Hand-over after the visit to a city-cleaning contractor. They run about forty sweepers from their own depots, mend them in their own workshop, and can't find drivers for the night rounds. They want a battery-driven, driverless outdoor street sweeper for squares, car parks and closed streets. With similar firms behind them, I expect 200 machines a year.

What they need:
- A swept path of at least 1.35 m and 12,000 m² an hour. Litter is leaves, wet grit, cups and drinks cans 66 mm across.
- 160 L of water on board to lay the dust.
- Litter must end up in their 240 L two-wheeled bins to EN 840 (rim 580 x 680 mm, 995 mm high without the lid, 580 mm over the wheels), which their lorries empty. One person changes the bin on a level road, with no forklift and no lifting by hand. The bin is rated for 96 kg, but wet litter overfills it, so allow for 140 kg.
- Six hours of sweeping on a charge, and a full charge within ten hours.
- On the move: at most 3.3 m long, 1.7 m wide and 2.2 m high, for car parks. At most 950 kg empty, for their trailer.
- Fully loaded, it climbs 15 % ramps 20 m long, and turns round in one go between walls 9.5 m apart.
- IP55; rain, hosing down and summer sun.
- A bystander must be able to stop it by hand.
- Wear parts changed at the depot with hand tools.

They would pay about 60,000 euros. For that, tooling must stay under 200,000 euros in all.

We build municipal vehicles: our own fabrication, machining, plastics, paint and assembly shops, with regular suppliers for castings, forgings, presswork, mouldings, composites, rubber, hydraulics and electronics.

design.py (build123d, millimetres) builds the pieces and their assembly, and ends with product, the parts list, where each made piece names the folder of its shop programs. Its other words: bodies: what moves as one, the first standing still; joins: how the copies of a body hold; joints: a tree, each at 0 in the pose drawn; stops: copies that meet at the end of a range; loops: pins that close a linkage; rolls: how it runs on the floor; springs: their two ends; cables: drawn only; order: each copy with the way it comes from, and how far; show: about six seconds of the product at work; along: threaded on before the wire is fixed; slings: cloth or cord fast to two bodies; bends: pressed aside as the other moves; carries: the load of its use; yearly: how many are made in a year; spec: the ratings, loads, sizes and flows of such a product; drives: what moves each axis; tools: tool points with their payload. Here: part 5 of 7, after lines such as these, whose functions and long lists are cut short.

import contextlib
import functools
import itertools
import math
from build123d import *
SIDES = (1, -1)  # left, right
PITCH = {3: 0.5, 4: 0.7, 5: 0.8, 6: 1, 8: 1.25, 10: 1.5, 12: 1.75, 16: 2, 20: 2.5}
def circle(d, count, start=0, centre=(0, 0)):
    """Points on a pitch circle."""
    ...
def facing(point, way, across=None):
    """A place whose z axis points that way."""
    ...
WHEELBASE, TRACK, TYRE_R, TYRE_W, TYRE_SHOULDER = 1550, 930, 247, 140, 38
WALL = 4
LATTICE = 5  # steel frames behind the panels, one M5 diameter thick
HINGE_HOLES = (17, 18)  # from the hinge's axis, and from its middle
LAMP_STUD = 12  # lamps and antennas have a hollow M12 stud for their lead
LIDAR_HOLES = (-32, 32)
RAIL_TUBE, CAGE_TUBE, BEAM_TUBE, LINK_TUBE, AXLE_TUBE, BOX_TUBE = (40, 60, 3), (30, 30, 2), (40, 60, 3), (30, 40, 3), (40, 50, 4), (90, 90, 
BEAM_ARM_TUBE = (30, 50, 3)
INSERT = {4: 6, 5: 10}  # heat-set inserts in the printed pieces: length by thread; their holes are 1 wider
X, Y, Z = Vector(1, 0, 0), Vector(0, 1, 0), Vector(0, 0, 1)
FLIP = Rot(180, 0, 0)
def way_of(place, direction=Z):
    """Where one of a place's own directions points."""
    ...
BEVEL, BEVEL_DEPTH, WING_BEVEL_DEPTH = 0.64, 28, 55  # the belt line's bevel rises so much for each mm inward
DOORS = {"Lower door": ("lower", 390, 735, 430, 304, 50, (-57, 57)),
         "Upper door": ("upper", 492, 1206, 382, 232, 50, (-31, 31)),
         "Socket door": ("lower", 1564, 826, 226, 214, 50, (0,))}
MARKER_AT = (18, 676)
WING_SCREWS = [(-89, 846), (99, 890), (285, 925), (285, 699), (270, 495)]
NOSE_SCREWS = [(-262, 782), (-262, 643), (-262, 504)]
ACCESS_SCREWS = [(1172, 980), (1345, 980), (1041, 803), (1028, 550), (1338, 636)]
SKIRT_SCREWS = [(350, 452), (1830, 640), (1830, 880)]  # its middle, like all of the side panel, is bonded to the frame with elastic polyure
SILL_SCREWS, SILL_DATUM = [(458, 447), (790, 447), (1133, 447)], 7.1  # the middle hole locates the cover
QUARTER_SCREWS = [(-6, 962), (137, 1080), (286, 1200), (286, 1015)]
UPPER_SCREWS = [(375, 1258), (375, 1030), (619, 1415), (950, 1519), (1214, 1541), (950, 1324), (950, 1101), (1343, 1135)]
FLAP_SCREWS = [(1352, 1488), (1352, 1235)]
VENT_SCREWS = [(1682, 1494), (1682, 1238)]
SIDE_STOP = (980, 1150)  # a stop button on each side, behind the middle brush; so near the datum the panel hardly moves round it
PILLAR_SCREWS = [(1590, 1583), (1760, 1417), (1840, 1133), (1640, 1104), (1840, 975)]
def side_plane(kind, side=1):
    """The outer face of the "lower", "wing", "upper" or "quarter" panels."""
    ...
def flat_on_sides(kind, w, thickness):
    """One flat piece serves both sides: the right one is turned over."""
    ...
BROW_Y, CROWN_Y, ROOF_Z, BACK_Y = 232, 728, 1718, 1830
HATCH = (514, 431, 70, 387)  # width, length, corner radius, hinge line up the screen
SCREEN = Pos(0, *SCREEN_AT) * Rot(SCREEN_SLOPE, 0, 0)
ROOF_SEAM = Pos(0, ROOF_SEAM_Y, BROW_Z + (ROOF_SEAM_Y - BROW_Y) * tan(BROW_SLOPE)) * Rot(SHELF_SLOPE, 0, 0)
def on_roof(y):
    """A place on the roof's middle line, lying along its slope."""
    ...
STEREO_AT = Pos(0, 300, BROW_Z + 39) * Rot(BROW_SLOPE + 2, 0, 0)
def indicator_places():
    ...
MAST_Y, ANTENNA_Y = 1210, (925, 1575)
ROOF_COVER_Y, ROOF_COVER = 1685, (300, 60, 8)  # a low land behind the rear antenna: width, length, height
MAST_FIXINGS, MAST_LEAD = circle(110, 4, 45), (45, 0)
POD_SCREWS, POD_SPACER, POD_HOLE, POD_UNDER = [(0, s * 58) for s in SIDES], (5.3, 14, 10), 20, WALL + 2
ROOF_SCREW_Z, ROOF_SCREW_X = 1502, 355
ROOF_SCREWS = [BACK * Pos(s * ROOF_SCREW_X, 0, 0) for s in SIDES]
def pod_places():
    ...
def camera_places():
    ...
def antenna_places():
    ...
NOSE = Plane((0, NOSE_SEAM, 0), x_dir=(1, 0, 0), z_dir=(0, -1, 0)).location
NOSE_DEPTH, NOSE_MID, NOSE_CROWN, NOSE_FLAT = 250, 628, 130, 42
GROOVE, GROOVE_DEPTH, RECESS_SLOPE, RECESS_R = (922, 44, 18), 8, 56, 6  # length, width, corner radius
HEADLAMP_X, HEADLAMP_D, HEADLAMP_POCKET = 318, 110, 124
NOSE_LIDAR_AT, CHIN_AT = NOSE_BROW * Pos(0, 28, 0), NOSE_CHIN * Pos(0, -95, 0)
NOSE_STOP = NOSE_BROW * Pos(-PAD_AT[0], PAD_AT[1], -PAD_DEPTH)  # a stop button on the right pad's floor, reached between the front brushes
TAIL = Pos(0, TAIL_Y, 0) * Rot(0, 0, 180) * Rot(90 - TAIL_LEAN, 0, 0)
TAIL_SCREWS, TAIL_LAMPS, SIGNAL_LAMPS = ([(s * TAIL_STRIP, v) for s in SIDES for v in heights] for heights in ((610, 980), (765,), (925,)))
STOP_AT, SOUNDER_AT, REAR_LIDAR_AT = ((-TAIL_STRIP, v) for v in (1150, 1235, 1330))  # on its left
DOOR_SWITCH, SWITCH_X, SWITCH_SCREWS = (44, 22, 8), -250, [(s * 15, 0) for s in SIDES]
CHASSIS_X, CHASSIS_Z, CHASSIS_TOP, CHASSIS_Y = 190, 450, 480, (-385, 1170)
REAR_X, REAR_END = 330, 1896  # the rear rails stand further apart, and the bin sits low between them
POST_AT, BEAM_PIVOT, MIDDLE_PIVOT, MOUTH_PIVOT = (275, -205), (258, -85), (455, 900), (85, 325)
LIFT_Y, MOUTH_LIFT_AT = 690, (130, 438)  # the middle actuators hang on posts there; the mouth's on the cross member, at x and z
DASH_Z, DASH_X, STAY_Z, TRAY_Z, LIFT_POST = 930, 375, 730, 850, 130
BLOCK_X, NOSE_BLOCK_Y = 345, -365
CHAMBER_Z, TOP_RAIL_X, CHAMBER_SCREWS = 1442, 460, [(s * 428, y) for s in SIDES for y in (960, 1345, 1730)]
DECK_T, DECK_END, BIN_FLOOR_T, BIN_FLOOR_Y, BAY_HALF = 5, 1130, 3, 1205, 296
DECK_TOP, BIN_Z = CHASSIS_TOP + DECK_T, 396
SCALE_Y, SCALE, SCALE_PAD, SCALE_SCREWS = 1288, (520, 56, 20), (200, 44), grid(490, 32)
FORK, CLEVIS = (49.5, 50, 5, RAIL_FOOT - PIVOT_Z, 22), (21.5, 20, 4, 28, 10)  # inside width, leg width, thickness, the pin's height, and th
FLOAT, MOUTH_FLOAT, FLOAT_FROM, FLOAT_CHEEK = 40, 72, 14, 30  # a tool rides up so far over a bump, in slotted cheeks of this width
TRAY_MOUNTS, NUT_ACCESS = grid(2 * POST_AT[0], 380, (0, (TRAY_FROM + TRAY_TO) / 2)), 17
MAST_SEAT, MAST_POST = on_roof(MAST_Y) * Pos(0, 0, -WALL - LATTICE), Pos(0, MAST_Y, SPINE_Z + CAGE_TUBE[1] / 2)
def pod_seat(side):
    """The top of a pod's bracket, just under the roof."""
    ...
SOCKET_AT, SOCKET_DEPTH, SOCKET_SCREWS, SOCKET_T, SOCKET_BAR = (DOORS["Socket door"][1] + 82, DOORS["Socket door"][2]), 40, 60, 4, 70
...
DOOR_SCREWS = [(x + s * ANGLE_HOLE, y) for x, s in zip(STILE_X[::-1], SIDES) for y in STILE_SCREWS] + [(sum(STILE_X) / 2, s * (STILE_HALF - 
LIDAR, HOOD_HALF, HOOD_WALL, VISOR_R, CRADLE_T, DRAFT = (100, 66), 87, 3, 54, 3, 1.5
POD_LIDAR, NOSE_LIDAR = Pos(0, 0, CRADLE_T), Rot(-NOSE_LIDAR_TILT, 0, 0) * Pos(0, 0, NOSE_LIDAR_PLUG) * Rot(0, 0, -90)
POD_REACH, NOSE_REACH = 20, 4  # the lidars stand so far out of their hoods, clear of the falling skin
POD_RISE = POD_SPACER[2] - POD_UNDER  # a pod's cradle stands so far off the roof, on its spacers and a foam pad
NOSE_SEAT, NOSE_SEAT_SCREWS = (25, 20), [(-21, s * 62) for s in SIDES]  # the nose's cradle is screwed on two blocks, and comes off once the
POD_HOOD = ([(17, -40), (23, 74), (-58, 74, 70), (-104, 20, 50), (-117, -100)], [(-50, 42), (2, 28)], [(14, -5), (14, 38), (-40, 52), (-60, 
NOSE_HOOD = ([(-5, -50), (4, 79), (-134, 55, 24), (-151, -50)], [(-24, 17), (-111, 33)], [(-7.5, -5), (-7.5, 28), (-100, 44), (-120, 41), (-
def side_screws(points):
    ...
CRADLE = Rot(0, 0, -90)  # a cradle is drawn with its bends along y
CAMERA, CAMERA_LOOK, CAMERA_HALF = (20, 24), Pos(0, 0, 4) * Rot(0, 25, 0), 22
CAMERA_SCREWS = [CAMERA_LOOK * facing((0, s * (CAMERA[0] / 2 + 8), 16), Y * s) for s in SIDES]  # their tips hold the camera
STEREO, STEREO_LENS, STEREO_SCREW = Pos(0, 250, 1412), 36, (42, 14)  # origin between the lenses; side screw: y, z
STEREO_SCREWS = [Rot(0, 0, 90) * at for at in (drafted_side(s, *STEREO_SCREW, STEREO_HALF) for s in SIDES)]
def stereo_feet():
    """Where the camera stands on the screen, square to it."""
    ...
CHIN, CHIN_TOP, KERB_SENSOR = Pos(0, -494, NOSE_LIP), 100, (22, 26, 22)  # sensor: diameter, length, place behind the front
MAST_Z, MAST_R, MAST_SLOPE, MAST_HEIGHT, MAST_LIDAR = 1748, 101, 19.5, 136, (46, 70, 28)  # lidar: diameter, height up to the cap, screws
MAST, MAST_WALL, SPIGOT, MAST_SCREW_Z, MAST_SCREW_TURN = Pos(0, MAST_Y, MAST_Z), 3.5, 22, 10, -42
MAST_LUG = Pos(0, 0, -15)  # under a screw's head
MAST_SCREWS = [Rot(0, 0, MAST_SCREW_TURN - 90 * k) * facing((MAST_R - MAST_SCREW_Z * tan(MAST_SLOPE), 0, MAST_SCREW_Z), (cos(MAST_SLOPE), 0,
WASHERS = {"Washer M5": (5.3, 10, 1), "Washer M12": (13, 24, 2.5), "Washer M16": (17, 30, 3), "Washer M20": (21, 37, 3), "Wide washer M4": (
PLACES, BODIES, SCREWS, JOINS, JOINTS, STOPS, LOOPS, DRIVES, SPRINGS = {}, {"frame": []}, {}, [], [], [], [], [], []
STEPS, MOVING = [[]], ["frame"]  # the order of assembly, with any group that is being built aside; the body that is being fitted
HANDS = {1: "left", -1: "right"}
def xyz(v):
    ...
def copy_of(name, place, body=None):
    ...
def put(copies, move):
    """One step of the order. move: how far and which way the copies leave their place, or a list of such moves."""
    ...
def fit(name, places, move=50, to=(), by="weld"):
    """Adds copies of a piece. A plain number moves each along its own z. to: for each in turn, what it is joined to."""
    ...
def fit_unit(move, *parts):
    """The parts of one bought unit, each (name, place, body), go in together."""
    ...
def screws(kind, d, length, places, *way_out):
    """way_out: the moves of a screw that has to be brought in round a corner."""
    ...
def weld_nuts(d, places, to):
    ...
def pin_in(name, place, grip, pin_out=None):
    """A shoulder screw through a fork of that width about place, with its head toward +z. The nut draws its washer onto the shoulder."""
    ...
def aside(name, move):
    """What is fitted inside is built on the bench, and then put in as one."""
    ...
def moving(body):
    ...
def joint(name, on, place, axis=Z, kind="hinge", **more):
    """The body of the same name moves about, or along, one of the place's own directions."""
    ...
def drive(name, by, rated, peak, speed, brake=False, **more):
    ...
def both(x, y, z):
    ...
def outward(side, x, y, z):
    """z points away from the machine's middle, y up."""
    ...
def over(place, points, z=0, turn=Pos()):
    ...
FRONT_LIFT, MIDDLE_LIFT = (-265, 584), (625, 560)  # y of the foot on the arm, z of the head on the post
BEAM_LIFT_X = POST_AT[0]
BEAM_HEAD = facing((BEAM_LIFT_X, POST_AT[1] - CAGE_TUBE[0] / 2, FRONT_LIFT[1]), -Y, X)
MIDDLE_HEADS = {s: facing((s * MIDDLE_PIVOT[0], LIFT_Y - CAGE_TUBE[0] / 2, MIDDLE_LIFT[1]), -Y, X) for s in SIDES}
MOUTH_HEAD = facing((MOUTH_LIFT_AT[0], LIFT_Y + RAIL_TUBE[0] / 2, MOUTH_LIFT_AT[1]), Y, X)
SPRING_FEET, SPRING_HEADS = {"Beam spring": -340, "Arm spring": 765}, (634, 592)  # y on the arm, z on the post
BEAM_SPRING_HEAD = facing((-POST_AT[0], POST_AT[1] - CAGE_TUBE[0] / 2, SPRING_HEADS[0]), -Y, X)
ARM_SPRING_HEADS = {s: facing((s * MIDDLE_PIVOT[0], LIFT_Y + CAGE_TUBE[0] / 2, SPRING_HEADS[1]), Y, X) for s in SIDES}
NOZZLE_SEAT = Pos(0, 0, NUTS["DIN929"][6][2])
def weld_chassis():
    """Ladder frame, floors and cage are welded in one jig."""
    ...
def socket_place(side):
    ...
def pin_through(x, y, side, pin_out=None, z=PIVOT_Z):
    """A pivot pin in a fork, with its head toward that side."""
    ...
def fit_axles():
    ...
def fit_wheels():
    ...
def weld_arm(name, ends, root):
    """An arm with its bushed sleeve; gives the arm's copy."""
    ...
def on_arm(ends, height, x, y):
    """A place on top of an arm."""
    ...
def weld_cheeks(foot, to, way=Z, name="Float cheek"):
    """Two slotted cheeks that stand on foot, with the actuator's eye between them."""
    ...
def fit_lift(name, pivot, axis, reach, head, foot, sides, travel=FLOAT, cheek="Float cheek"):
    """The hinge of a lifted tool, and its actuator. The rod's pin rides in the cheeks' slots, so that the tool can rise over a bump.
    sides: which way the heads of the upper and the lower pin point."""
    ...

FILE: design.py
def spring_pins(name, side=-1):
    """The head's and the foot's pin of a brush's spring; the beam has one, on its right."""
    if name == "Beam spring":
        ends = BEAM_SPRING_HEAD, on_arm(beam_arm_ends(side), BEAM_ARM_TUBE[1], side * POST_AT[0], SPRING_FEET[name])
    else:
        ends = ARM_SPRING_HEADS[side], on_arm(middle_arm_ends(side), LINK_TUBE[1], side * MIDDLE_PIVOT[0], SPRING_FEET[name])
    return [end * Pos(0, 0, CLEVIS[3]) for end in ends]


def make_beam_spring():
    return coil_spring("Beam spring", math.dist(*[tuple(pin.position) for pin in spring_pins("Beam spring")]))


def make_arm_spring():
    return coil_spring("Arm spring", math.dist(*[tuple(pin.position) for pin in spring_pins("Arm spring")]))


def weld_spring_foot(name, side, to):
    fit("Clevis", spring_pins(name, side)[1] * Pos(0, 0, -CLEVIS[3]), 30, to)


def hook_spring(name, side, body, way_out, pin_out=None):
    top, low = (pin.position for pin in spring_pins(name, side))
    spring, = fit(name, facing(top, low - top, X.cross(low - top)), way_out)
    SPRINGS.append({"copy": spring, "from": ["frame", xyz(top)], "to": [body, xyz(low)]})
    for on, pin, way in (("frame", top, None), (body, low, pin_out)):
        with moving(on):
            pin_in("Lift pin", facing(pin, -X * side), CLEVIS[0] + 2 * CLEVIS[2], way)


def weld_brush_box(unit, move=50, to=()):
    box = fit("Brush box", unit * Pos(0, 0, FOOT[1]), move, to)
    fit("Box foot", unit, -20, box)
    fit("Box lid", unit * Pos(0, 0, BOX_TOP), 20, box)
    return box


def end_screw(hub):
    """Holds a keyed hub on its shaft."""
    fit("End washer", hub * Pos(0, 0, HUB[1]), 6)
    screws("Cap screw", 8, 20, [hub * Pos(0, 0, HUB[1] + END_WASHER[2])])


def fit_brush_drive(name, unit, turn):
    motor, disc = unit * Pos(0, 0, FOOT[1]) * FLIP, unit * Pos(0, 0, -DISC_DROP)
    hub = motor * Pos(0, 0, BRUSH_REACH)
    joint(name, MOVING[-1], unit, Z * turn)
    drive(name, fit_unit(way_of(unit) * 150, ("Brush motor", motor), ("Brush motor shaft", motor, name)), 6.8, 16, 720)
    fit("Guard disc", unit * Pos(0, 0, -DISC_T), -40)
    screws("Button screw", 5, 20, over(unit, MOTOR_SCREWS, -DISC_T, FLIP))
    with moving(name):
        with aside(name + " disc", way_of(hub) * 35):
            fit("Drive disc", disc, -10, fit("Hub", hub))
        end_screw(hub)
        fit("Brush", disc, -20)
        fit("Wide washer M6", over(disc, BRUSH_SCREWS, -STOCK[1], FLIP), 10)
        screws("Cap screw", 6, 25, over(disc, BRUSH_SCREWS, -STOCK[1] - WASHERS["Wide washer M6"][2], FLIP))


LIFT_FORCE, LIFT_SPEED = 1500, 6  # N, mm a second
BEAM_RANGE, MIDDLE_RANGE, MOUTH_RANGE = (-10, 5), (-5, 5), (-MOUTH_LIFT - 1.2, 6)
LOWERED = {"beam": -6.3, "left arm": -2.4, "right arm": -2.4, "mouth": -MOUTH_LIFT}  # new bristles and the rollers meet the road; the rest of each range is for wear and dips
FRONT_UNITS = {s: BEAM * Pos(s * FRONT_BRUSH[0], 0, 0) for s in SIDES}
MIDDLE_UNITS = dict(zip(SIDES, both(*MIDDLE_BRUSH)))


def fit_beam():
    foot = on_arm(beam_arm_ends(1), BEAM_ARM_TUBE[1], BEAM_LIFT_X, FRONT_LIFT[0])
    with moving("beam"), aside("beam", -Z * 120):
        beam = fit("Beam", BEAM * facing((BOX_TUBE[0] / 2 - FRONT_BRUSH[0], 0, BEAM_Z), X, Y))
        for s in SIDES:
            weld_brush_box(FRONT_UNITS[s], X * s * 30, beam)
        arms = [weld_arm(f"{HANDS[s].title()} beam arm", beam_arm_ends(s), beam) for s in SIDES]
        weld_cheeks(foot, arms[0])
        weld_spring_foot("Beam spring", -1, arms[1])
        seats = [BEAM * facing((s * BEAM_NOZZLE[0], BEAM_TUBE[0] / 2, BEAM_Z + BEAM_NOZZLE[1]), Y, X) * Rot(0, 0, -s * BEAM_NOZZLE_SPLAY) for s in SIDES]
        weld_nuts(6, seats, beam)
        fit("Nozzle", [seat * NOZZLE_SEAT for seat in seats], 10)
        for x, y, z, way in ((BEAM_CABLE_X[0], 0, BEAM_TUBE[1] / 2, Z), (BEAM_CABLE_X[1], BEAM_TUBE[0] / 2, 0, Y)):
            fit("Beam grommet", [BEAM * facing((s * x, y, BEAM_Z + z), way) for s in SIDES], 10, beam, "snap")
        for s in SIDES:
            fit_brush_drive(f"{HANDS[s]} front brush", FRONT_UNITS[s], -s)
    for s in SIDES:
        pin_through(s * BEAM_PIVOT[0], BEAM_PIVOT[1], -s, [-X * s * 150, -Z * 400])  # the low head is inboard, where the leaf spring rises past it
    fit_lift("beam", BEAM_PIVOT, -X, BEAM_RANGE, BEAM_HEAD, foot, (-1, -1))
    hook_spring("Beam spring", -1, "beam", -Y * 100 + Z * 20)


def fit_middle_brush(s):
    name, ends = f"{HANDS[s]} arm", middle_arm_ends(s)
    foot = on_arm(ends, LINK_TUBE[1], s * MIDDLE_PIVOT[0], MIDDLE_LIFT[0])
    with moving(name), aside(name, -Z * 120):
        link = weld_arm("Middle arm", ends, weld_brush_box(MIDDLE_UNITS[s]))
        weld_cheeks(foot, link)
        weld_spring_foot("Arm spring", s, link)
        turned_in = MIDDLE_UNITS[s] * Rot(0, 0, 135 - 45 * s)  # the nozzle's hole comes to the front, on the inner side
        fit_brush_drive(f"{HANDS[s]} middle brush", turned_in, -s)
        seat, = over(turned_in, circle(2 * DISC_NOZZLE[0], 1, DISC_NOZZLE[1]))
        fit("Nozzle", Pos(seat.position) * Rot(0, 0, 180 - s * DISC_NOZZLE_TOE), 10)
    pin_through(s * MIDDLE_PIVOT[0], MIDDLE_PIVOT[1], s)
    fit_lift(name, MIDDLE_PIVOT, -X, MIDDLE_RANGE, MIDDLE_HEADS[s], foot, (-s, -s))
    hook_spring("Arm spring", s, name, [Y * 50 + Z * 10, Z * 200, -X * s * 300], [-X * s * 190, -Z * 300])

def fit_mouth():
    foot = MOUTH_AT * Pos(MOUTH_LIFT_AT[0], -MOUTH_FACE - FLOAT_CHEEK / 2, MOUTH_ARCH)
    with moving("mouth"), aside("mouth", -Z * 120):
        hood_ = fit("Mouth hood", MOUTH_AT)
        front = fit("Mouth front", MOUTH_AT * MOUTH_FRONT, 20, hood_)
        back = fit("Mouth back", MOUTH_AT * facing((0, MOUTH[1] / 2, 0), Y, -X), 20, hood_)
        for s in SIDES:
            fit("Roller lug", MOUTH_AT * facing((s * ROLLER_X - LUG_T / 2, 0, 0), X, Y), Y * 20, back)
            weld_arm("Mouth arm", mouth_arm_ends(s), front)
        fit("Hose stub", MOUTH_AT * Pos(0, 0, MOUTH[2]), to=hood_)
        weld_cheeks(foot, front, -Y, "Mouth float cheek")
        for wall in [MOUTH_AT * place for place in flap_places()]:
            fit("Flap", wall, [way_of(wall) * 3, -Z * 70])
            fit("Flap strip", wall * Pos(0, 0, FLAP_T), [way_of(wall) * 8, -Z * 70])
            screws("Button screw", 5, 20, [wall * Pos(x, 0, FLAP_T + FLAP_STRIP[1]) for x in FLAP_SCREW_X])
            fit("Lock nut M5", [wall * Pos(x, 0, -MOUTH_T) * FLIP for x in FLAP_SCREW_X], 12)
        for s in SIDES:
            axle = MOUTH_AT * outward(s, ROLLER_X + LUG_T / 2, *ROLLER_AT)
            joint(f"{HANDS[s]} roller", "mouth", axle)
            with moving(f"{HANDS[s]} roller"):
                roller = copy_of("Roller", axle * Pos(0, 0, 1))
            with aside(f"{HANDS[s]} roller", X * s * 20):
                fit("Roller axle", axle)
                put([roller], -X * s * 50)
            fit("Lock nut M10", axle * Pos(0, 0, -LUG_T) * FLIP, 15)
    for s in SIDES:
        pin_through(s * MOUTH_PIVOT[0], MOUTH_PIVOT[1], -s)
    fit_lift("mouth", MOUTH_PIVOT, X, MOUTH_RANGE, MOUTH_HEAD, foot, (-1, 1), MOUTH_FLOAT, "Mouth float cheek")


def fit_deck():
    fit("Mount", over(Pos(), TRAY_MOUNTS, TRAY_Z + CAGE_TUBE[1] / 2), 20)
    fit("Lock nut M6", over(Pos(), TRAY_MOUNTS, TRAY_Z + CAGE_TUBE[1] / 2 - CAGE_TUBE[2], FLIP), 35)
    fit("Battery", Pos(0, BATTERY_Y, DECK_TOP), -Y * 700)  # it slides out between the posts once the nose is off
    screws("Cap screw", 8, 16, over(Pos(), BATTERY_SCREWS, DECK_TOP + 5))
    for name in ON_DECK:
        way_in = [Z * 150, Y * (TANK_Y - UNITS[name][3][1])]
        fit(name, Pos(*UNITS[name][3], DECK_TOP), way_in)
        screws("Cap screw", 5, 10, over(Pos(), unit_screws(name), DECK_TOP + UNIT_FOOT), *way_in)
    fit("Deck grommet", over(Pos(), DECK_HOLES, DECK_TOP), 15, ["Deck-1"], "snap")
    tank = Pos(0, TANK_Y, DECK_TOP)
    with aside("tank", [Z * 300, Y * 40, Z * 900]):
        shell = fit("Tank", tank)
        for name, (port, _) in TANK_FITTINGS.items():
            fit(name, tank * port, {"Float valve": 110, "Level probe": TANK[2]}.get(name, 15), shell)
        fit("Tank strap", [tank * Pos(s * STRAP_X, 0, 0) * Rot(0, 0, 90) for s in SIDES], TANK[2] + 20)
    for x, y in STRAP_SCREWS:
        screws("Cap screw", 5, 8, Pos(x, y, DECK_TOP + STRAP[1]), Z * 20, Y * math.copysign(6, y - TANK_Y), Z * 180, X * x * 0.7)
    for s, name in zip(SIDES, ("Charging socket", "Water inlet")):
        fit(name, socket_place(s) * Pos(0, 0, -SOCKET_DEPTH), 60)
        screws("Button screw", 4, 10, over(socket_place(s), [(k * SOCKET_SCREWS / 2, 0) for k in SIDES], 5 - SOCKET_DEPTH))
    for name, at in LIFT_BUTTONS.items():
        place = socket_place(1) * Pos(0, 0, -SOCKET_DEPTH) * at
        pair = fit_unit(way_of(place) * 60, ("Lift button", place), ("Lift button cap", place, name))
        joint(name, "frame", place * Pos(0, 0, INDUSTRIAL_PUSH_BUTTON_BEZEL_H), -Z, "slide", range=(0, INDUSTRIAL_PUSH_BUTTON_TRAVEL), holds_by=pair)
        fit("Lift button nut", place * Pos(0, 0, INDUSTRIAL_PUSH_BUTTON_PANEL - SOCKET_T), -20)
        fit("Lift button contacts", place, -20)


def weld_fan_housing(floor):
    foot, angle = Pos(*FAN_AT, SCROLL_FOOT), math.degrees(math.atan(duct_fall()))
    neck = fit("Fan neck", Pos(*FAN_AT, CHAMBER_Z - NECK[2]), -20, floor)
    pillars = fit("Fan pillar", over(foot, scroll_pillars()), -20, floor)
    top = fit("Scroll top", Pos(*FAN_AT, SCROLL_TOP - CHAMBER_T), -SCROLL_H - 10, [neck + pillars])
    scroll = fit("Scroll", foot * Pos(0, 0, SCROLL_H / 2) * Rot(-90, 0, 0), -Z * (SCROLL_H + 10), top)
    fit("Scroll bottom", foot * Pos(0, 0, -FAN_PLATE_T), -20, [scroll + pillars])
    middle = sum(DUCT_X) / 2
    hangers = fit("Duct hanger", [facing((middle + 10, y, SCROLL_TOP), X, Y) for y in DUCT_HANGERS], -Z * 20, floor)
    lid = fit("Duct top", Pos(0, DUCT_FROM, SCROLL_TOP - DUCT_T), Y * 10 - Z * 10, [hangers + top])
    walls = fit("Inner duct wall", facing((DUCT_X[1] - DUCT_T, 0, 0), X, Y), -Z * 200, lid)
    walls += fit("Outer duct wall", facing((DUCT_X[0], 0, 0), X, Y), -X * 20, [lid + scroll])
    fit("Duct vane", [Pos(middle, duct_end(DUCT_X[0], z) - 2, z) * Rot(-VANE_DIP, 0, 0) for z in VANES], Y * 150, [walls])
    fit("Duct floor", Pos(0, *duct_floor(0)[0]) * Rot(-angle, 0, 0) * Pos(0, 0.3, -DUCT_T), -20, [walls])


def fit_fan():
    motor = Pos(*FAN_AT, FAN_Z)
    hub = motor * Pos(0, 0, FAN_REACH)
    joint("fan", "frame", motor, -Z)
    with aside("fan", [-Z * FAN_DROP, Y * 500, -X * FAN_AT[0], Y * 950]):
        drive("fan", fit_unit(Z, ("Fan motor", motor), ("Fan motor shaft", motor, "fan")), 9.5, 11, 18000)
        fit("Fan plate", motor, 70)
        screws("Cap screw", 8, 20, over(motor, FAN_SCREWS, FAN_PLATE_T))
        with moving("fan"):
            fit("Impeller", hub, 70)
            fit("Fan washer", hub * Pos(0, 0, FAN_SHAFT[1] + 1), 6)
            screws("Cap screw", 10, 25, [hub * Pos(0, 0, FAN_SHAFT[1] + 1 + FAN_WASHER[2])])
    screws("Cap screw", 6, 10, over(motor, FAN_PLATE_SCREWS, 0, FLIP))


def fit_filters():
    """All goes in from below, with the bin out."""
    top, flange = FILTER_Z + FILTER_FRAME_T, FILTER_Z - FILTER_RIM[1]
    for x, y in FILTER_MOUNTS:
        fit("Filter mount cap", Pos(x, y, CHAMBER_TOP), [Z * 2, Vector(FILTER_AT[x < 0]) - (x, y), -Z * 100])
    fit("Filter mount", over(Pos(), FILTER_MOUNTS, top), -20)
    with aside("filter frame", -Z * 130):
        frame = fit("Filter frame", Pos(0, 0, FILTER_Z))
        fit("Filter gasket", Pos(0, 0, CHAMBER_TOP - FILTER_GASKET[1]), 20, frame, "glue")
        fit("Shaker", Pos(*SHAKER_AT, top))
        screws("Button screw", 4, 10, over(Pos(*SHAKER_AT, top), SHAKER_SCREWS, 5))
    screws("Cap screw", 6, 35, over(Pos(), FILTER_MOUNTS, FILTER_Z, FLIP))
    fit("Filter", over(Pos(), FILTER_AT, FILTER_Z), -180)
    screens = over(Pos(), FILTER_AT, flange - CHAMBER_T)
    fit("Leaf screen", screens, -50)
    fit("Thumb screw", [at for screen in screens for at in over(screen, FILTER_SCREWS, 0, FLIP)], THUMB_SCREW[0] + 2)


def bolt_on_chamber(points):
    screws("Cap screw", 5, 16, over(Pos(), points, CHAMBER_TOP + UNIT_FOOT))
    fit("Lock nut M5", over(Pos(), points, CHAMBER_Z, FLIP), 12)


def fit_seal(floor):
    frame = Pos(0, BIN_Y, SEAL_Z)
    pairs = [fit_unit(Z * 60, ("Seal cylinder", Pos(s * SEAL_X, BIN_Y, CHAMBER_TOP)), ("Seal rod", frame * Pos(s * SEAL_X, 0, SEAL_T), "seal")) for s in SIDES]
    bolt_on_chamber([p for s in SIDES for p in about((s * SEAL_X, BIN_Y), SEAL_SCREWS)])
    joint("seal", "frame", frame, Z, "slide", range=(0, SEAL_LIFT))
    drive("seal", pairs[0], 400, 400, 5, True)  # each of the two; their screws lock themselves
    bellows = fit("Bellows", frame * Pos(0, 0, SEAL_T), -20, floor, "glue")
    with moving("seal"):
        fit("Bin gasket", frame * Pos(0, 0, -GASKET_T), -30, fit("Seal frame", frame, [-Z * 6, Y * 850], bellows, "glue"), "glue")
        screws("Cap screw", 8, 16, over(frame, [(s * SEAL_X, 0) for s in SIDES], 0, FLIP))


def fit_chamber():
    along = Rot(0, 0, 90)
    with aside("chamber", Y * 1600):
        floor = fit("Chamber floor", Pos(0, 0, CHAMBER_Z))
        chute = fit("Chute", Pos(INLET_AT[0], 0, CHAMBER_TOP) * along, 20, floor)
        fit("Chute side", [facing((x, 0, CHAMBER_TOP), X, Y) for x in (CHUTE_X - FLOOR_T, CHUTE_X + CHUTE)], Z * 160, [floor + chute])
        fit("Chute lip", Pos(0, 0, CHAMBER_Z - CHUTE_LIP / 2) * Rot(-90, 0, 0), -Z * 20, floor)
        rib = fit("Chamber rib", facing((-FLOOR_T / 2, 0, CHAMBER_TOP), X, Y), Z * 20, floor)
        hood_ = fit("Chamber hood", Pos(0, sum(CHAMBER_Y) / 2, CHAMBER_TOP), 160, [floor + rib])
        fit("Chamber end", [facing((0, y, CHAMBER_TOP), Y * s, -X * s) for y, s in zip(CHAMBER_Y[::-1], SIDES)], 20, [floor + hood_])
        fit("Hose stub", Pos(*INLET_AT, CHAMBER_Z - STUB), -20, floor)
        fit("Tail bracket", [Pos(s * BRACKET_X, tail_y(CHAMBER_Z), CHAMBER_Z) * along for s in SIDES], -20, floor)
        fit("Roof tab", [Pos(s * ROOF_SCREW_X, 0, 0) * along for s in SIDES], 20, floor)
        weld_fan_housing(floor)
        fit("Chamber grommet", Pos(*SHAKER_LEAD, CHAMBER_Z) * FLIP, 10, floor, "snap")
        port = outward(1, CHAMBER[0] / 2, *SUCTION_PORT)
        fit("Suction sensor", port, 25)
        fit("Thin nut M12", port * Pos(0, 0, -CHAMBER_T) * FLIP, [-X * 100, -Z * 150])
        fit("Tail controller", Pos(*UNITS["Tail controller"][3], CHAMBER_TOP))
        bolt_on_chamber(unit_screws("Tail controller"))
        fit_seal(floor)
        fit_filters()
    screws("Button screw", 6, 10, over(Pos(), CHAMBER_SCREWS, CHAMBER_TOP))
    fit_fan()
    ends = {"mouth": HOSE_FROM * Pos(0, 0, -CUFF), "frame": HOSE_TO * FLIP * Pos(0, 0, -CUFF)}
    cuffs = [copy_of("Hose cuff", end, body) for body, end in ends.items()]
    hose = copy_of("Hose", Pos())
    STEPS[-1].append({"put": [hose, *cuffs], "in_place": "threaded"})
    for (body, end), cuff, stub in zip(ends.items(), cuffs, ("Hose stub-1", "Hose stub-2")):
        clamp = copy_of("Hose clamp", end * Pos(0, 0, CUFF - 6) * Rot(0, 0, 90), body)
        STEPS[-1].append({"put": [clamp], "in_place": "opened"})
        JOINS.extend([[cuff, stub, "press"], [clamp, cuff, "clamp"], [clamp, hose, "clamp"]])


def fit_electronics():
    case = Pos(*CASE_AT, TRAY_TOP)
    with aside("tray", Z * 200):
        fit("Tray", Pos(0, 0, TRAY_TOP - TRAY_T))
        for name in ON_TRAY:
            fit(name, Pos(*UNITS[name][3], TRAY_TOP))
        fit("Case", case)
        screws("Cap screw", 5, 16, over(Pos(), TRAY_SCREWS, TRAY_TOP + UNIT_FOOT))
        fit("Sweeping controller", case * Pos(0, 0, BOARD_Z), CASE[2])
        screws("Cap screw", 3, 6, over(case, BOARD_SCREWS, BOARD_Z + BOARD[2]))
        fit("Case lid", case * Pos(0, 0, CASE[2]), 20)
        screws("Button screw", 4, 12, over(case, LID_SCREWS, CASE[2] + CASE_LID))
    fit("Lock nut M6", over(Pos(), TRAY_MOUNTS, TRAY_TOP), 16)


def fit_lamp(name, places, depth=WALL):
    copies = fit(name, places, 25)
    fit("Thin nut M12", [place * Pos(0, 0, -depth) * FLIP for place in places], 14)
    return copies


def fit_stop(place, panel=LATTICE):
    """A stop button on its seat, and its contacts behind a panel of that thickness."""
    fit("Stop button", place, 25)
    fit("Stop contacts", place * Pos(0, 0, -panel), -20)


def fit_printed(name, place, move, inserts, to=()):
    """A printed piece takes its heat-set inserts first. inserts: their places on it, by thread."""
    with aside(f"{name.lower()} {len(PLACES.get(name, ())) + 1}", move):
        piece = fit(name, place, to=to, by="glue")
        for d, holes in inserts.items():
            fit(f"Insert M{d}", [place * at for at in holes], INSERT[d] + 2, piece, "press")


def fit_cradle(name, hood_at, points, reach=0, rise=0):
    """A cradle with its weld nuts, and the lidar on it; gives the cradle's copy."""
    seat, lidar = fit(name, hood_at * CRADLE), hood_at * Pos(reach, 0, rise)
    weld_nuts(5, [hood_at * at * Pos(0, 0, -HOOD_WALL - CRADLE_T) * FLIP for at in side_screws(points)], seat)
    fit("Lidar", lidar)
    screws("Button screw", 5, 12, over(lidar, [(0, y) for y in LIDAR_HOLES], -CRADLE_T, FLIP))
    return seat


def hood_screws(lidar, points):
    screws("Button screw", 5, 12, [lidar * at for at in side_screws(points)])


def fit_door(name, body, door_at, latch):
    """Two-part torque hinges and quarter-turn latches; door_at lies on the hinge line."""
    width, _, _, hinges, latches = LEAVES[name]
    leaves, locks = over(door_at, [(0, h) for h in hinges]), over(door_at, [(width - LATCH_IN, y) for y in latches])
    holes = lambda side: [at for leaf in leaves for at in over(leaf, [(side * HINGE_HOLES[0], k * HINGE_HOLES[1]) for k in SIDES], HINGE[2])]
    cams = [f"{body} latch {k + 1}" for k in range(len(locks))]
    if name in DOORS:
        fit("Hinge spacer", [at * Pos(0, 0, -HINGE[2] - WALL) for at in holes(-1)], 10)
    with moving(body):
        with aside(body, way_of(door_at) * 60):
            fit(name, door_at * Pos(0, 0, -WALL))
            pair = [fit_unit(way_of(door_at) * 10, ("Hinge leaf", leaf), ("Fixed hinge leaf", leaf, "frame")) for leaf in leaves][0]
            screws("Button screw", 4, 12, holes(1))
            fit("Flange nut", [at * Pos(0, 0, -HINGE[2] - WALL) * FLIP for at in holes(1)], 8)
            shells = fit(latch, locks, 20)
            fit("Thin nut M20", [lock * Pos(0, 0, -WALL) * FLIP for lock in locks], 12)
        joint(body, "frame", leaves[0] * Pos(0, 0, HINGE[3]), -Y, range=(0, HINGE_OPEN), after={cam: 90 for cam in cams}, holds_by=pair)
        STOPS.append({"joint": body, "at": HINGE_OPEN, "between": pair})
    screws("Button screw", 4, 16 if name == "Hatch" else 12, holes(-1))
    for lock, cam, shell in zip(locks, cams, shells):
        onward = {"Upper door": [way_of(lock, X) * -60, -Z * 470], "Socket door": [-Z * 190, way_of(lock, X) * -500]}
        with moving(cam):
            tongue = fit(latch + " cam", lock, [way_of(lock) * -22, way_of(lock, X) * -30, *onward.get(name, ())])
        joint(cam, body, lock, range=(0, 90), holds_by=[shell, *tongue])


def fit_nose():
    lidar = NOSE * NOSE_LIDAR_AT * NOSE_LIDAR
    with aside("nose", [-Y * 200, Z * 40, -Y * 200]):
        nose = fit("Nose", NOSE)
        fit("Nose block", NOSE_BLOCKS, Y * 150, nose, "glue")
        for s in SIDES:
            fit_printed(f"{HANDS[s].title()} nose flange", side_plane("wing", s).location, Y * 80, {5: [Pos(s * u, v, -WALL) for u, v in NOSE_SCREWS]}, nose)
        lamps = over(NOSE, [(s * HEADLAMP_X, NOSE_MID) for s in SIDES], NOSE_DEPTH - GROOVE_DEPTH)
        fit("Headlamp lens", lamps, 10, fit_lamp("Headlamp", lamps), "glue")
        fit_stop(NOSE * NOSE_STOP, WALL)
        fit("Nose seat", over(lidar, NOSE_SEAT_SCREWS, -CRADLE_T), 30, nose, "glue")
        with aside("nose lidar", way_of(lidar) * 60):
            fit_cradle("Nose cradle", lidar, NOSE_HOOD[1], NOSE_REACH)
        screws("Button screw", 5, 12, over(lidar, NOSE_SEAT_SCREWS))
        fit("Nose hood", lidar, way_of(lidar * Rot(0, NOSE_HOOD[3], 0)) * 100)
        hood_screws(lidar, NOSE_HOOD[1])
        fit("Kerb sensor", CHIN * Pos(0, KERB_SENSOR[2], 0), -30, fit("Chin cover", CHIN, -40, nose, "glue"), "glue")
    screws("Cap screw", 6, 16, [at * FLIP for at in both(CHASSIS_X, NOSE_BLOCK_Y, CHASSIS_TOP - RAIL_TUBE[2])], -Z * 80)


def on_side(side, kind, points, w=0):
    return over(side_plane(kind, side).location, [(side * u, v) for u, v in points], w)


def fit_upper_side(k, s):
    """These go on first: the roof's rails lap over their heads, and the lower panels over their feet."""
    out = side_plane("upper", s).z_dir
    tucked = [out * 8, way_of(side_plane("upper", s).location, Y) * 90, out * 60]
    fit("Post strip", flat_on_sides("upper", -WALL, WALL)[k], tucked, [f"Upper frame-{k + 1}"], "glue")
    for name, kind in (("Quarter panel", "quarter"), ("Upper panel", "upper"), ("Rear pillar", "upper")):
        fit(name, flat_on_sides(kind, -WALL, WALL)[k], tucked)
    fit("Panel screw", on_side(s, "quarter", QUARTER_SCREWS) + on_side(s, "upper", UPPER_SCREWS + PILLAR_SCREWS), 16)
    fit_stop(on_side(s, "upper", [SIDE_STOP], -WALL)[0])  # its contacts are reached through the lower frame's windows


def fit_side(k, s):
    hand, out, at = HANDS[s].title(), side_plane("lower", s).z_dir, functools.partial(on_side, s)
    flat, frame = lambda kind, w=-WALL, t=WALL: flat_on_sides(kind, w, t)[k], [f"Lower frame-{k + 1}"]
    fit("Vent cover", flat("upper"), out * 20)
    fit("Panel screw", at("upper", VENT_SCREWS), 16)
    fit("Vent flap", flat("upper", 0, 2), out * 20)
    fit("Flap screw", at("upper", FLAP_SCREWS, 2), 16)
    with aside(f"{HANDS[s]} wing", [way_of(side_plane("wing", s).location, Vector(0, -BEVEL, 1)) * 30, out * 80]):
        fit(f"{hand} wing", side_plane("wing", s).location)
        fit_lamp("Marker", at("wing", [MARKER_AT]))
    for name, bond in (("skirt", frame), ("sill cover", ()), ("side panel", frame), ("access cover", ())):
        fit(f"{hand} {name}", side_plane("lower", s).location, 80, bond, "glue")
    fit("Panel screw", at("lower", SKIRT_SCREWS + SILL_SCREWS + ACCESS_SCREWS) + at("wing", WING_SCREWS), 16)
    fit("Long panel screw", at("wing", NOSE_SCREWS), 16)
    for name in ("Upper door", "Socket door", "Lower door"):
        kind, u, v, *_ = DOORS[name]
        fit_door(name, f"{HANDS[s]} {name.lower()}", at(kind, [(u, v)])[0] * Rot(0, 0, 90 - 90 * s), "Lower latch" if name == "Lower door" else "Door latch")


def fit_tail():
    with aside("tail", Y * 200):
        fit("Tail", TAIL)
        fit("Tail frame", TAIL * Pos(0, 0, -WALL - LATTICE), -150)
        fit("Panel screw", over(TAIL, TAIL_SCREWS), 16)
        for name, points in (("Tail lamp", TAIL_LAMPS), ("Signal lamp", SIGNAL_LAMPS), ("Sounder", [SOUNDER_AT])):
            fit_lamp(name, over(TAIL, points))
        fit_lamp("Rear lidar", over(TAIL, [REAR_LIDAR_AT], 1), 1 + WALL + LATTICE)
        fit_stop(TAIL * Pos(*STOP_AT, -WALL))
        fit("Door switch", over(TAIL, [SWITCH_AT], -WALL - LATTICE, FLIP), 20)
        screws("Button screw", 4, 12, over(TAIL, about(SWITCH_AT, SWITCH_SCREWS), -WALL - LATTICE - DOOR_SWITCH[2], FLIP))
        fit_door("Tail door", "tail door", TAIL * TAIL_DOOR_AT, "Door latch")
        with moving("tail door"):
            inside = TAIL * TAIL_DOOR_AT * Pos(0, 0, -WALL)
            with aside("tail door frame", way_of(inside) * -60):
                stiles = fit("Door stile", [inside * facing((x, -s * STILE_HALF, 0), Y * s, X * s) for x, s in zip(STILE_X[::-1], SIDES)], way_of(inside) * -30)
                fit("Door rail", [inside * facing((x, s * (STILE_HALF - DOOR_ANGLE[0]), 0), -X * s, Y * s) for x, s in zip(STILE_X[::-1], SIDES)], way_of(inside) * -30, [stiles])
            fit("Panel screw", over(inside, DOOR_SCREWS, WALL), 16)
            fit("Door magnet", over(TAIL, [MAGNET_AT], -WALL, FLIP), 20)
            screws("Button screw", 4, 20, over(TAIL, about(MAGNET_AT, SWITCH_SCREWS)))
            fit("Flange nut", over(TAIL, about(MAGNET_AT, SWITCH_SCREWS), -WALL - DOOR_SWITCH[2], FLIP), 12)
    fit("Long panel screw", over(TAIL, TAIL_FIXINGS), 16)


def bolt_block(name, drop, way_out):
    for block in both(BLOCK_X, *BLOCKS[name]):
        screws("Cap screw", 6, 16, block * Pos(0, 0, -CAGE_TUBE[2]) * FLIP, -Z * drop, way_out)


def fit_screen():
    with aside("screen", Z * 300):
        screen = fit("Screen", SCREEN)
        shim = fit("Hatch shim", SCREEN * Pos(0, 0, -WALL - HATCH_SHIM), -20, screen, "glue")
        frame = fit("Hatch frame", SCREEN * Pos(0, 0, -WALL - HATCH_SHIM - LATTICE), -20, shim, "glue")  # with elastic polyurethane
        fit("Hatch gasket", SCREEN * Pos(0, 0, -WALL - HATCH_SHIM), 20, frame, "glue")
        fit("Seam strip", ROOF_SEAM, -40, screen, "glue")
        for name, at in BLOCKS.items():
            fit(name, both(BLOCK_X, *at), -60, screen, "glue")
        fit_lamp("Indicator", indicator_places(), WALL + 0.13)
        fit("Stereo camera", STEREO, way_of(STEREO_AT) * 30)
        fit("Panel screw", [STEREO * at * Pos(0, 0, -WALL) * FLIP for at in stereo_feet()], 16)
        fit("Stereo housing", STEREO, [-Y * 4, Z * 80])
        screws("Button screw", 4, 12, [STEREO * at for at in STEREO_SCREWS])
        fit_door("Hatch", "hatch", SCREEN * Pos(0, HATCH[3], 0) * Rot(0, 0, -90), "Hatch latch")
    bolt_block("Dash block", 50, Y * 80)
    bolt_block("Brow block", 220, Y * 80)

def fit_roof():
    """All its screws go in from outside: under the mast, under the pods' hoods and in its rear face."""
    top = MAST * Pos(0, 0, MAST_HEIGHT)
    fit("Roof grommet", [*map(pod_seat, SIDES), MAST_SEAT * Pos(*MAST_LEAD, LATTICE)], 10, ["Left pod bracket-1", "Right pod bracket-1", "Mast seat-1"], "snap")
    with aside("roof", Z * 400):
        roof = fit("Roof", ROOF_SEAM)
        for seat in camera_places():
            look = seat * CAMERA_LOOK
            fit_printed("Camera housing", seat, way_of(seat) * 30, {4: CAMERA_SCREWS}, roof)
            fit("Camera", look * Pos(0, 0, 29 - CAMERA[1]), 30)
            screws("Button screw", 4, 10, [seat * at * Pos(0, 0, 2) for at in CAMERA_SCREWS])
        fit_lamp("Antenna", antenna_places())
        fit("Roof cover", Pos(0, ROOF_COVER_Y, ROOF_Z), 30, roof, "glue")
        with aside("mast foot", Z * 50):
            foot = fit("Mast foot", MAST, to=roof, by="glue")
            for at in MAST_SCREWS:
                fit_printed("Mast lug", MAST * at * MAST_LUG, way_of(at) * -15, {4: [FLIP]}, foot)
    fit("Panel screw", over(on_roof(MAST_Y), MAST_FIXINGS) + ROOF_SCREWS, 16)
    with aside("mast", Z * 30):
        fit("Mast cone", MAST)
        fit("Mast cap", top * Pos(0, 0, MAST_LIDAR[1]), 30, fit("Mast lidar", top), "glue")
        seats = over(top, [(s * MAST_LIDAR[2] / 2, 0) for s in SIDES], -MAST_WALL, FLIP)
        fit("Wide washer M4", seats, 10)
        screws("Button screw", 4, 12, [seat * Pos(0, 0, WASHERS["Wide washer M4"][2]) for seat in seats])
    screws("Button screw", 4, 16, [MAST * at for at in MAST_SCREWS])
    for s, pod in zip(SIDES, pod_places()):
        hood_at = pod * POD_LIDAR
        fit("Pod spacer", over(pod_seat(s), POD_SCREWS), 20)
        with aside(f"{HANDS[s]} pod", way_of(pod) * 50):
            fit("Pod pad", pod * Pos(0, 0, -1), -20, fit_cradle("Pod cradle", hood_at, POD_HOOD[1], POD_REACH, POD_RISE), "glue")
        screws("Button screw", 5, 20, over(hood_at, POD_SCREWS, POD_RISE))
        fit("Pod hood", hood_at, 120)
        hood_screws(hood_at, POD_HOOD[1])


TAIL_OPEN = {"tail door latch 1": 90, "tail door latch 2": 90, "tail door": HINGE_OPEN}
PLATFORM_FREE = {**TAIL_OPEN, "platform bolt": BOLT_THROW}
PLATFORM_DOWN, BIN_OUT = {**PLATFORM_FREE, "platform": FOLD}, 719


def fit_spring_bolt(name, base, move, *screws_out):
    joint(name, "frame", base * Pos(0, 0, BOLT_AXIS), X, "slide", range=(0, BOLT_THROW), holds_by=fit_unit(move, ("Spring bolt case", base), ("Spring bolt", base, name)))
    screws("Cap screw", 6, 10, over(base, BOLT_SCREWS, BOLT_BASE[2]), *screws_out)


def fit_bin():
    """With the seal lifted and the bolts drawn, it is pulled out onto the platform as far as the roll stop, and goes down with it."""
    place, drawn = Pos(0, BIN_Y, BIN_Z), {f"{hand} bin bolt": BOLT_THROW for hand in HANDS.values()}
    scale_at = Pos(0, SCALE_Y, BIN_Z - BIN_FLOOR_T)
    fit("Bin scale", scale_at, [-Z * 6, -Y * 80, -Z * 200])
    screws("Button screw", 5, 12, over(scale_at, SCALE_SCREWS, BIN_FLOOR_T))
    with moving("bin"):
        fit("Bin", place, Y * 1000)
    joint("bin", "frame", place, Y, "slide", range=(0, BIN_OUT), after={**PLATFORM_DOWN, "seal": SEAL_LIFT, **drawn})
    STOPS.append({"joint": "bin", "at": BIN_OUT, "between": ["Bin-1", "Roll stop-1"]})
    for s, name in zip(SIDES, drawn):
        base, back = Pos(s * BOLT_AT[0], *BOLT_AT[1:]) * Rot(0, 0, 90 - 90 * s), [Y * 30, X * s * -150, Y * 300]
        fit_spring_bolt(name, base, [Z * 2 - X * s * 8, *back], Z * 30, X * s * -8, *back)


def fit_columns():
    x, y = COLUMN_AT
    edge = facing((0, REAR_END, REAR_PLATE_Z[0]), -Y, X)
    fit("Toe edge", edge, -Z * 40)
    screws("Button screw", 5, 12, over(edge, TOE_EDGE_SCREWS, 3))
    pairs = [fit_unit(Y * 60, ("Column", place), ("Ram", place, "bin lift")) for place in both(x, y, 0)]
    for s in SIDES:
        screws("Bolt", 10, 20, [facing((s * x, REAR_END, z), -Y) for z in COLUMN_SCREWS], -Y * 24, X * s * -150, Y * 200)
    joint("bin lift", "frame", Pos(x, y, BIN_Z), -Z, "slide", range=(0, STROKE), after=PLATFORM_DOWN)
    drive("bin lift", pairs[0], 2000, 2000, 15, True)  # each of the two, which run in step; the heaviest bin and the platform weigh 1700 N


def weld_roll_stop(folded_up, deck):
    """The cheeks go over the flap's pins before they are welded to the platform."""
    pivot = folded_up * Pos(0, *ROLL_PIVOT)
    raised, wall = pivot * Rot(-ROLL_RISE, 0, 0), BAY_HALF + BIN_FLOOR_T
    with moving("roll stop"), aside("roll stop", way_of(pivot) * 120):
        flap = fit("Roll stop", raised)
        fit("Platform toe", raised * Pos(0, ROLL_REACH, BIN_Z - ROLL_PIVOT[1] - TOE[1]), -20, flap)
        pins = fit("Roll stop pin", [raised * outward(s, BAY_HALF - ROLL_PLAY, 0, z) for s in SIDES for z in (0, ROLL_DOG)], 12, flap)
    cheeks = [fit("Roll stop cheek", pivot * facing((s * wall - ROLL_CHEEK * (s < 0), 0, 0), X, Y), X * s * 20, deck)[0] for s in SIDES]
    joint("roll stop", "platform", pivot, X, range=(0, ROLL_RISE), after=PLATFORM_DOWN, holds_by="load")  # the road moves it
    STOPS.extend({"joint": "roll stop", "at": end, "between": pair} for end, pair in ((0, [pins[1], cheeks[0]]), (ROLL_RISE, flap + deck)))


def fit_platform():
    y, z = PLATFORM_PIVOT
    folded_up = Pos(0, y, z) * Rot(FOLD, 0, 0) * Pos(0, -y, -z)
    inside = lambda x, t, s: (s * x - t * (s < 0), 0, 0)  # a flat piece of thickness t, from x outward
    with moving("bin lift"):
        with aside("carriage", -Z * 150):
            sill = fit("Lift sill", Pos(0, 0, BIN_Z - SILL_T))
            feet = [fit("Lift foot", facing(inside(LIFT_FOOT_X - FOOT_T, FOOT_T, s), X, Y), X * s * 20, sill)[0] for s in SIDES]
        screws("Bolt", 10, 80, [outward(s, COLUMN_AT[0] + RAM / 2, COLUMN_AT[1], high) for s in SIDES for high in RAM_SCREWS])
    joint("platform", "bin lift", Pos(0, y, z), -X, range=(0, FOLD), after=PLATFORM_FREE, holds_by="hand")
    with moving("platform"):
        with aside("platform", Y * 300):
            deck = fit("Platform", folded_up * Pos(0, sum(PLATFORM_Y) / 2, 0))
            fit("Platform toe", folded_up * Pos(0, PLATFORM_Y[1], BIN_Z - BIN_FLOOR_T - TOE[1]), -20, deck)
            fit("Platform heel", folded_up * Pos(0, PLATFORM_Y[0], BIN_Z - BIN_FLOOR_T - TOE[1]), -20, deck)
            for s in SIDES:
                fit("Platform cheek", folded_up * Pos(0, y, z) * facing(inside(BAY_HALF + BIN_FLOOR_T, PLATFORM_CHEEK, s), X, Y), X * s * 20, deck)
            weld_roll_stop(folded_up, deck)
        pins = fit("Platform pin", [folded_up * outward(s, BAY_HALF + BIN_FLOOR_T + PLATFORM_CHEEK, y + back, z) for back in (0, DOG) for s in SIDES], 32)
    STOPS.extend({"joint": "platform", "at": end, "between": [pins[2], feet[0]]} for end in (0, FOLD))


def fit_tail_stays():
    x, y = COLUMN_AT
    left, right = (Pos(s * x, 0, 0) * Rot(0, 0, 90) for s in SIDES)
    base = Pos(PLATFORM_BOLT_X, PLATFORM_BOLT_Y, PLATFORM_BOLT_Z + BOLT_AXIS) * FLIP
    with aside("left tail stay", Y * 150):
        stay = fit("Tail stay", left)
        fit("Bolt plate", base * Pos(0, 0, -BOLT_PLATE[2]), 40, stay)
        fit_spring_bolt("platform bolt", base, -Z * 40)
    fit("Tail stay", right, Y * 30)
    screws("Cap screw", 8, 16, [facing((s * x, y + COLUMN / 2 + LATTICE, z), Y) for s in SIDES for z in STAY_SCREWS])


weld_chassis()
fit_axles()
fit_mouth()
fit_middle_brush(1)
fit_middle_brush(-1)
fit_beam()
fit_deck()
fit_chamber()
fit_electronics()
fit_nose()
fit_upper_side(0, 1)
fit_upper_side(1, -1)
fit_screen()
fit_columns()
fit_bin()
fit_platform()
fit_tail_stays()
fit_tail()
fit_roof()
fit_side(0, 1)
fit_side(1, -1)
fit_wheels()

# ---------------------------------------------------------------- pieces
GREEN, BLACK, WHITE, SILVER, RUBBER = "#2bd44a paint", "#262626 paint", "#e4e4e4 paint", "#c4c6c8 paint", "black rubber"
STEEL, STRONG, STAINLESS, ALUMINIUM = "mild steel S235", "structural steel S355", "stainless steel 304", "aluminium 5052-H32"
MADE = {
    (STEEL, BLACK): "Rail, Rear rail, Cross member, Outrigger, Rear outrigger, Stub, Fork, Slipper fork, Front bump post, Rear bump post, Buffer pad, Clevis, Float cheek, Mouth float cheek, "
                    "Deck, Bin floor, Floor rib, Bin stop, Bolt plate, Rear plate, Column gusset, Tail stay, Lift foot, Lift sill, Platform, Platform cheek, Platform toe, Platform heel, "
                    "Roll stop, Roll stop pin, Roll stop cheek, Door stile, Door rail, Post, Lift post, Dash bar, "
                    "Front hoop, Middle hoop, Rear hoop, Hoop tie, Tray rail, Top rail, Spine, Mast post, Mast seat, Left pod bracket, Right pod bracket, Left wing stay, Right wing stay, Pad, "
                    "Upper frame, Quarter frame, Lower frame, Wing frame, Socket bracket, Control bracket, Splash plate, Tail frame, Hatch frame, Arch liner, Pod cradle, "
                    "Beam, Left beam arm, Right beam arm, Middle arm, Mouth arm, Pivot sleeve, Brush box, Box foot, Box lid, Fan plate",
    (STRONG, BLACK): "Axle beam, Kingpin block, Spring riser, Spring seat, Spring clamp, Rack plate, Knuckle web, Upper cheek, Steering arm, Stub axle",
    (STEEL, GREEN): "Nose cradle",
    (STEEL, SILVER): "Guard disc, Drive disc, Hub",
    ("steel C45", "zinc steel"): "Front hub",
    (STEEL, "zinc steel"): "Bearing spacer",
    (STAINLESS, STAINLESS): "Tank strap, Flap strip, Mouth hood, Mouth front, Mouth back, Roller lug, Hose stub, Chamber floor, Chamber hood, Chamber end, Chamber rib, Chute, Chute side, Chute lip, "
                            "Tail bracket, Roof tab, Seal frame, Leaf screen, Filter frame, Fan neck, Fan pillar, Scroll top, Scroll, Scroll bottom, Duct hanger, Duct top, Inner duct wall, Outer duct wall, Duct vane, Duct floor",
    (ALUMINIUM, "aluminium"): "Tray",
    ("ABS", GREEN): "Nose, Left wing, Right wing, Left side panel, Right side panel, Left access cover, Right access cover, Lower door",
    ("ABS", BLACK): "Left skirt, Right skirt, Left sill cover, Right sill cover, Quarter panel, Upper panel, Upper door, Socket door, Vent flap, Hatch",
    ("ABS", "black plastic"): "Hatch shim",
    ("ABS", WHITE): "Screen, Roof, Tail, Tail door, Rear pillar, Vent cover, Post strip",
    ("ASA", "#2bd44a plastic"): "Nose hood, Chin cover",
    ("ASA", "#e4e4e4 plastic"): "Pod hood, Stereo housing, Roof cover, Mast foot, Mast cone, Mast cap",
    ("PA12", WHITE): "Camera housing",
    ("PA12", "dark grey plastic"): "Left nose flange, Right nose flange, Mast lug",
    ("aluminium 6061-T6", "aluminium"): "Dash block, Brow block, Nose block, Nose seat",
    ("HDPE", "white plastic"): "Tank",
    ("rubber EPDM", RUBBER): "Flap",
    ("foam", "black foam"): "Bin gasket, Filter gasket, Hatch gasket, Pod pad",
    ("FR4", "green"): "Sweeping controller",
}


def thread(d, start, end, male=False, pitch=None):
    return {"male": male, "d": d, "pitch": pitch or PITCH[d], "from": xyz(start), "to": xyz(end)}


def tapped(d, points, z, depth, pitch=None):
    return [thread(d, (x, y, z), (x, y, z + depth), pitch=pitch) for x, y in points]


def stud(under=0):
    return [thread(LAMP_STUD, (0, 0, -under), (0, 0, -under - 14), True)]


def bought(name, material, finish, grams, threads=()):
    return {"bought": name, "material": material, "finish": finish, "grams": grams, **({"threads": threads} if threads else {})}


TRANSAXLE = "traction motor 48 V 3 kW, 200 A peak, on a transaxle, gearbox 24:1, 680 N m peak at the wheels, with differential, encoder, drum brakes and spring parking brake"
STEERING_GEAR = "steering motor 48 V 400 W with worm 32:1, rack of stroke 120 and angle sensor"
ACTUATOR, SHORT_ACTUATOR = (f"electric linear actuator 24 V, 1500 N, 6 mm/s, stroke {stroke}" for stroke in (100, 50))
BRUSH_MOTOR = "planetary gear motor 24 V 100 W, 25:1, 120 rpm, IP65"
HUB_BEARING = "sealed ball bearing 6205-2RS, 25 x 52 x 15"
FAN_MOTOR = "brushless motor 48 V 3 kW, 3000 rpm, IEC 100 B14, shaft 28 x 60"
LIFT_COLUMN = "electric linear actuator with motor, as a guided lifting column, 24 V, 2000 N, 300 N m, 15 mm/s, stroke 385, with Hall sensors, IP65"
SEAL_ACTUATOR = "electric cylinder 24 V, 400 N, 5 mm/s, stroke 20, with flange and end switches, IP65"
SUCTION_HOSE = "wire-reinforced polyurethane hose with cuffs, bore 150"
SPRING_BOLT = "spring bolt latch 14, throw 38, with hold-back"
LIFT_BUTTON = "industrial push button 22 mm, momentary, flush, 1 NO"
CENTRE_MOUNT = "two-piece centre-bonded rubber mount 20 x 30 with steel sleeve, M6, for a 12 mm hole"
TIE_ROD_SET, TORQUE_HINGE = "tie rod with two M10 rod ends", "torque hinge 56 x 60, 2 N m, with stop"
DOOR_LATCH, HATCH_LATCH = "quarter-turn latch M20 with 26 x 62 escutcheon", "quarter-turn latch M20 with 56 x 64 escutcheon"
LATCH_THREAD = [thread(LATCH_D, (0, 0, 0), (0, 0, -14), True, 1.5)]
BOUGHT = {
    "Transaxle": bought(TRANSAXLE, "steel", BLACK, 34000, tapped(10, [(s * REAR_X + x, y) for s in SIDES for x, y in SEAT_SCREWS], SEAT_Z - TYRE_R, -16)),
    "Traction motor": bought(TRANSAXLE, "aluminium", "aluminium", 17000),
    "Half shaft": bought(TRANSAXLE, "steel", "blackened steel", 6500, tapped(12, WHEEL_BOLTS, HUB_X - DRUM_X, -HUB_FLANGE[1], WHEEL_PITCH)),
    "Leaf spring": bought("slipper leaf spring, 3 leaves 48 x 7, 600 from bushed eye to slipper, with centre bolt, 400 kg", "steel", BLACK, 4000),
    "Slipper roller": bought("hardened slipper roller 30 x 48.5 with plain bush, bore 16", "steel", "zinc steel", 190),
    "Buffer": bought("progressive rubber bump stop 50 x 40, stud M8", "rubber", RUBBER, 110, [thread(8, (0, 0, 0), (0, 0, -12), True)]),
    "Wheel bolt": bought("wheel bolt M12 x 1.5 x 27, 60 degree cone seat, 10.9", "steel", "zinc steel", 55, [thread(12, (0, 0, -CONE), (0, 0, -WHEEL_BOLT[2]), True, WHEEL_PITCH)]),
    **{name: bought(f"tension spring, wire {wire}, mean diameter {d}, free length {free}, {rate} N/mm from {start} N", "spring steel", "zinc steel", round(wire ** 2 * d * (coils + 2) / 52))
       for name, (wire, d, coils, free, rate, start) in COIL_SPRINGS.items()},
    "Steering gear": bought(STEERING_GEAR, "aluminium", "dark grey paint", 5200),
    "Rack": bought(STEERING_GEAR, "steel", "steel", 1200),
    "Tie rod": bought(TIE_ROD_SET, "steel", "zinc steel", 300),
    "Tie rod ball": bought(TIE_ROD_SET, "steel", "steel", 35),
    "Kingpin bush": bought("flanged sintered bush 20 x 26 x 20, flange 32 x 3", "sintered bronze", "bronze", 35),
    "Pivot bush": bought("flanged polymer bush 16 x 18 x 12", "acetal (POM)", "black plastic", 1),
    "Inner ring": bought(HUB_BEARING, "steel", "steel", 40),
    "Outer ring": bought(HUB_BEARING, "steel", "steel", 90),
    "Rim": bought("alloy wheel 12 x 4.00B, PCD 100, 4 x M12 with 60 degree seats", "aluminium", "#b4b6b8 paint", 3800),
    "Tyre": bought("tyre 135/70 R12", "rubber", RUBBER, 4300),
    "Actuator housing": bought(ACTUATOR, "aluminium and zinc", BLACK, 450),
    "Actuator motor": bought(ACTUATOR, "steel", BLACK, 273),
    "Actuator rod": bought(ACTUATOR, "stainless steel", "chrome", 277),
    "Short actuator housing": bought(SHORT_ACTUATOR, "aluminium and zinc", BLACK, 400),
    "Short actuator motor": bought(SHORT_ACTUATOR, "steel", BLACK, 273),
    "Short actuator rod": bought(SHORT_ACTUATOR, "stainless steel", "chrome", 217),
    "Brush motor": bought(BRUSH_MOTOR, "steel", BLACK, 2600, tapped(5, MOTOR_SCREWS, 0, -12)),
    "Brush motor shaft": bought(BRUSH_MOTOR, "steel", "steel", 220, tapped(8, [(0, 0)], BRUSH_REACH + HUB[1] - 1, -22)),
    "Brush": bought("disc brush 400, polypropylene bristles", "PP", "#1c1c1c plastic", 1500),
    "Nozzle": bought("flat fan spray nozzle 80 degrees, 0.2 L/min, with angled tip, on M6 stud", "brass", "brass", 45, [thread(6, (0, 0, 0), (0, 0, -7), True)]),
    "Roller": bought("polyamide wheel 80 x 28, plain bore 12", "PA6", "white plastic", 130),
    "Battery": bought("lithium iron phosphate battery 51.2 V 460 Ah with protection, thermistors, service disconnect and sealed pole boots, IP67", "steel", "dark grey paint", 172000),
    "Traction controller": bought("traction motor controller 48 V 200 A, battery current limited to 150 A, CAN, IP65", "aluminium", "aluminium", 2600),
    "Fan controller": bought("brushless motor controller 48 V 80 A, CAN, IP65", "aluminium", "aluminium", 1500),
    "Brake actuator": bought("electric brake master cylinder 48 V 200 W, CAN, IP65", "aluminium", "dark grey paint", 3200),
    "Pump": bought("diaphragm pump 24 V 60 W, with pressure switch, strainer, solenoid valve and four outlets, IP65", "PP", "black plastic", 1600),
    "Computer": bought("fanless vehicle computer 24 V 90 W with inertial and satellite navigation, IP65", "aluminium", "black anodised aluminium", 3200),
    "Router": bought("cellular router and Ethernet switch 24 V 10 W, IP65", "aluminium", "dark grey paint", 450),
    "Converter": bought("DC converter 48 V to 24 V, 1500 W, IP65", "aluminium", "aluminium", 2000),
    "Logic converter": bought("isolated DC converter 48 V to 24 V, 300 W, IP65", "aluminium", "aluminium", 550),
    "Tail controller": bought("CAN input and output module 24 V, with four motor bridges 10 A, ten fused outputs on a logic supply of their own, and analogue and safe inputs, IP65", "aluminium", "aluminium", 950),
    "Fuse box": bought("fuse box 32 V 100 A, with bolt-in fuses of 40 A and 20 A, IP65", "PC", "grey plastic", 350),
    "Power box": bought("power distribution box 48 V 300 A with main switch, main and branch fuses, precharge, contactor and safety relay, IP65", "PC", "grey plastic", 2400),
    "Case": bought("die-cast enclosure IP65 220 x 160 x 59 with four multi-hole cable glands", "aluminium", "grey paint", 750, tapped(4, LID_SCREWS, CASE[2], -14) + tapped(3, BOARD_SCREWS, BOARD_Z, -6)),
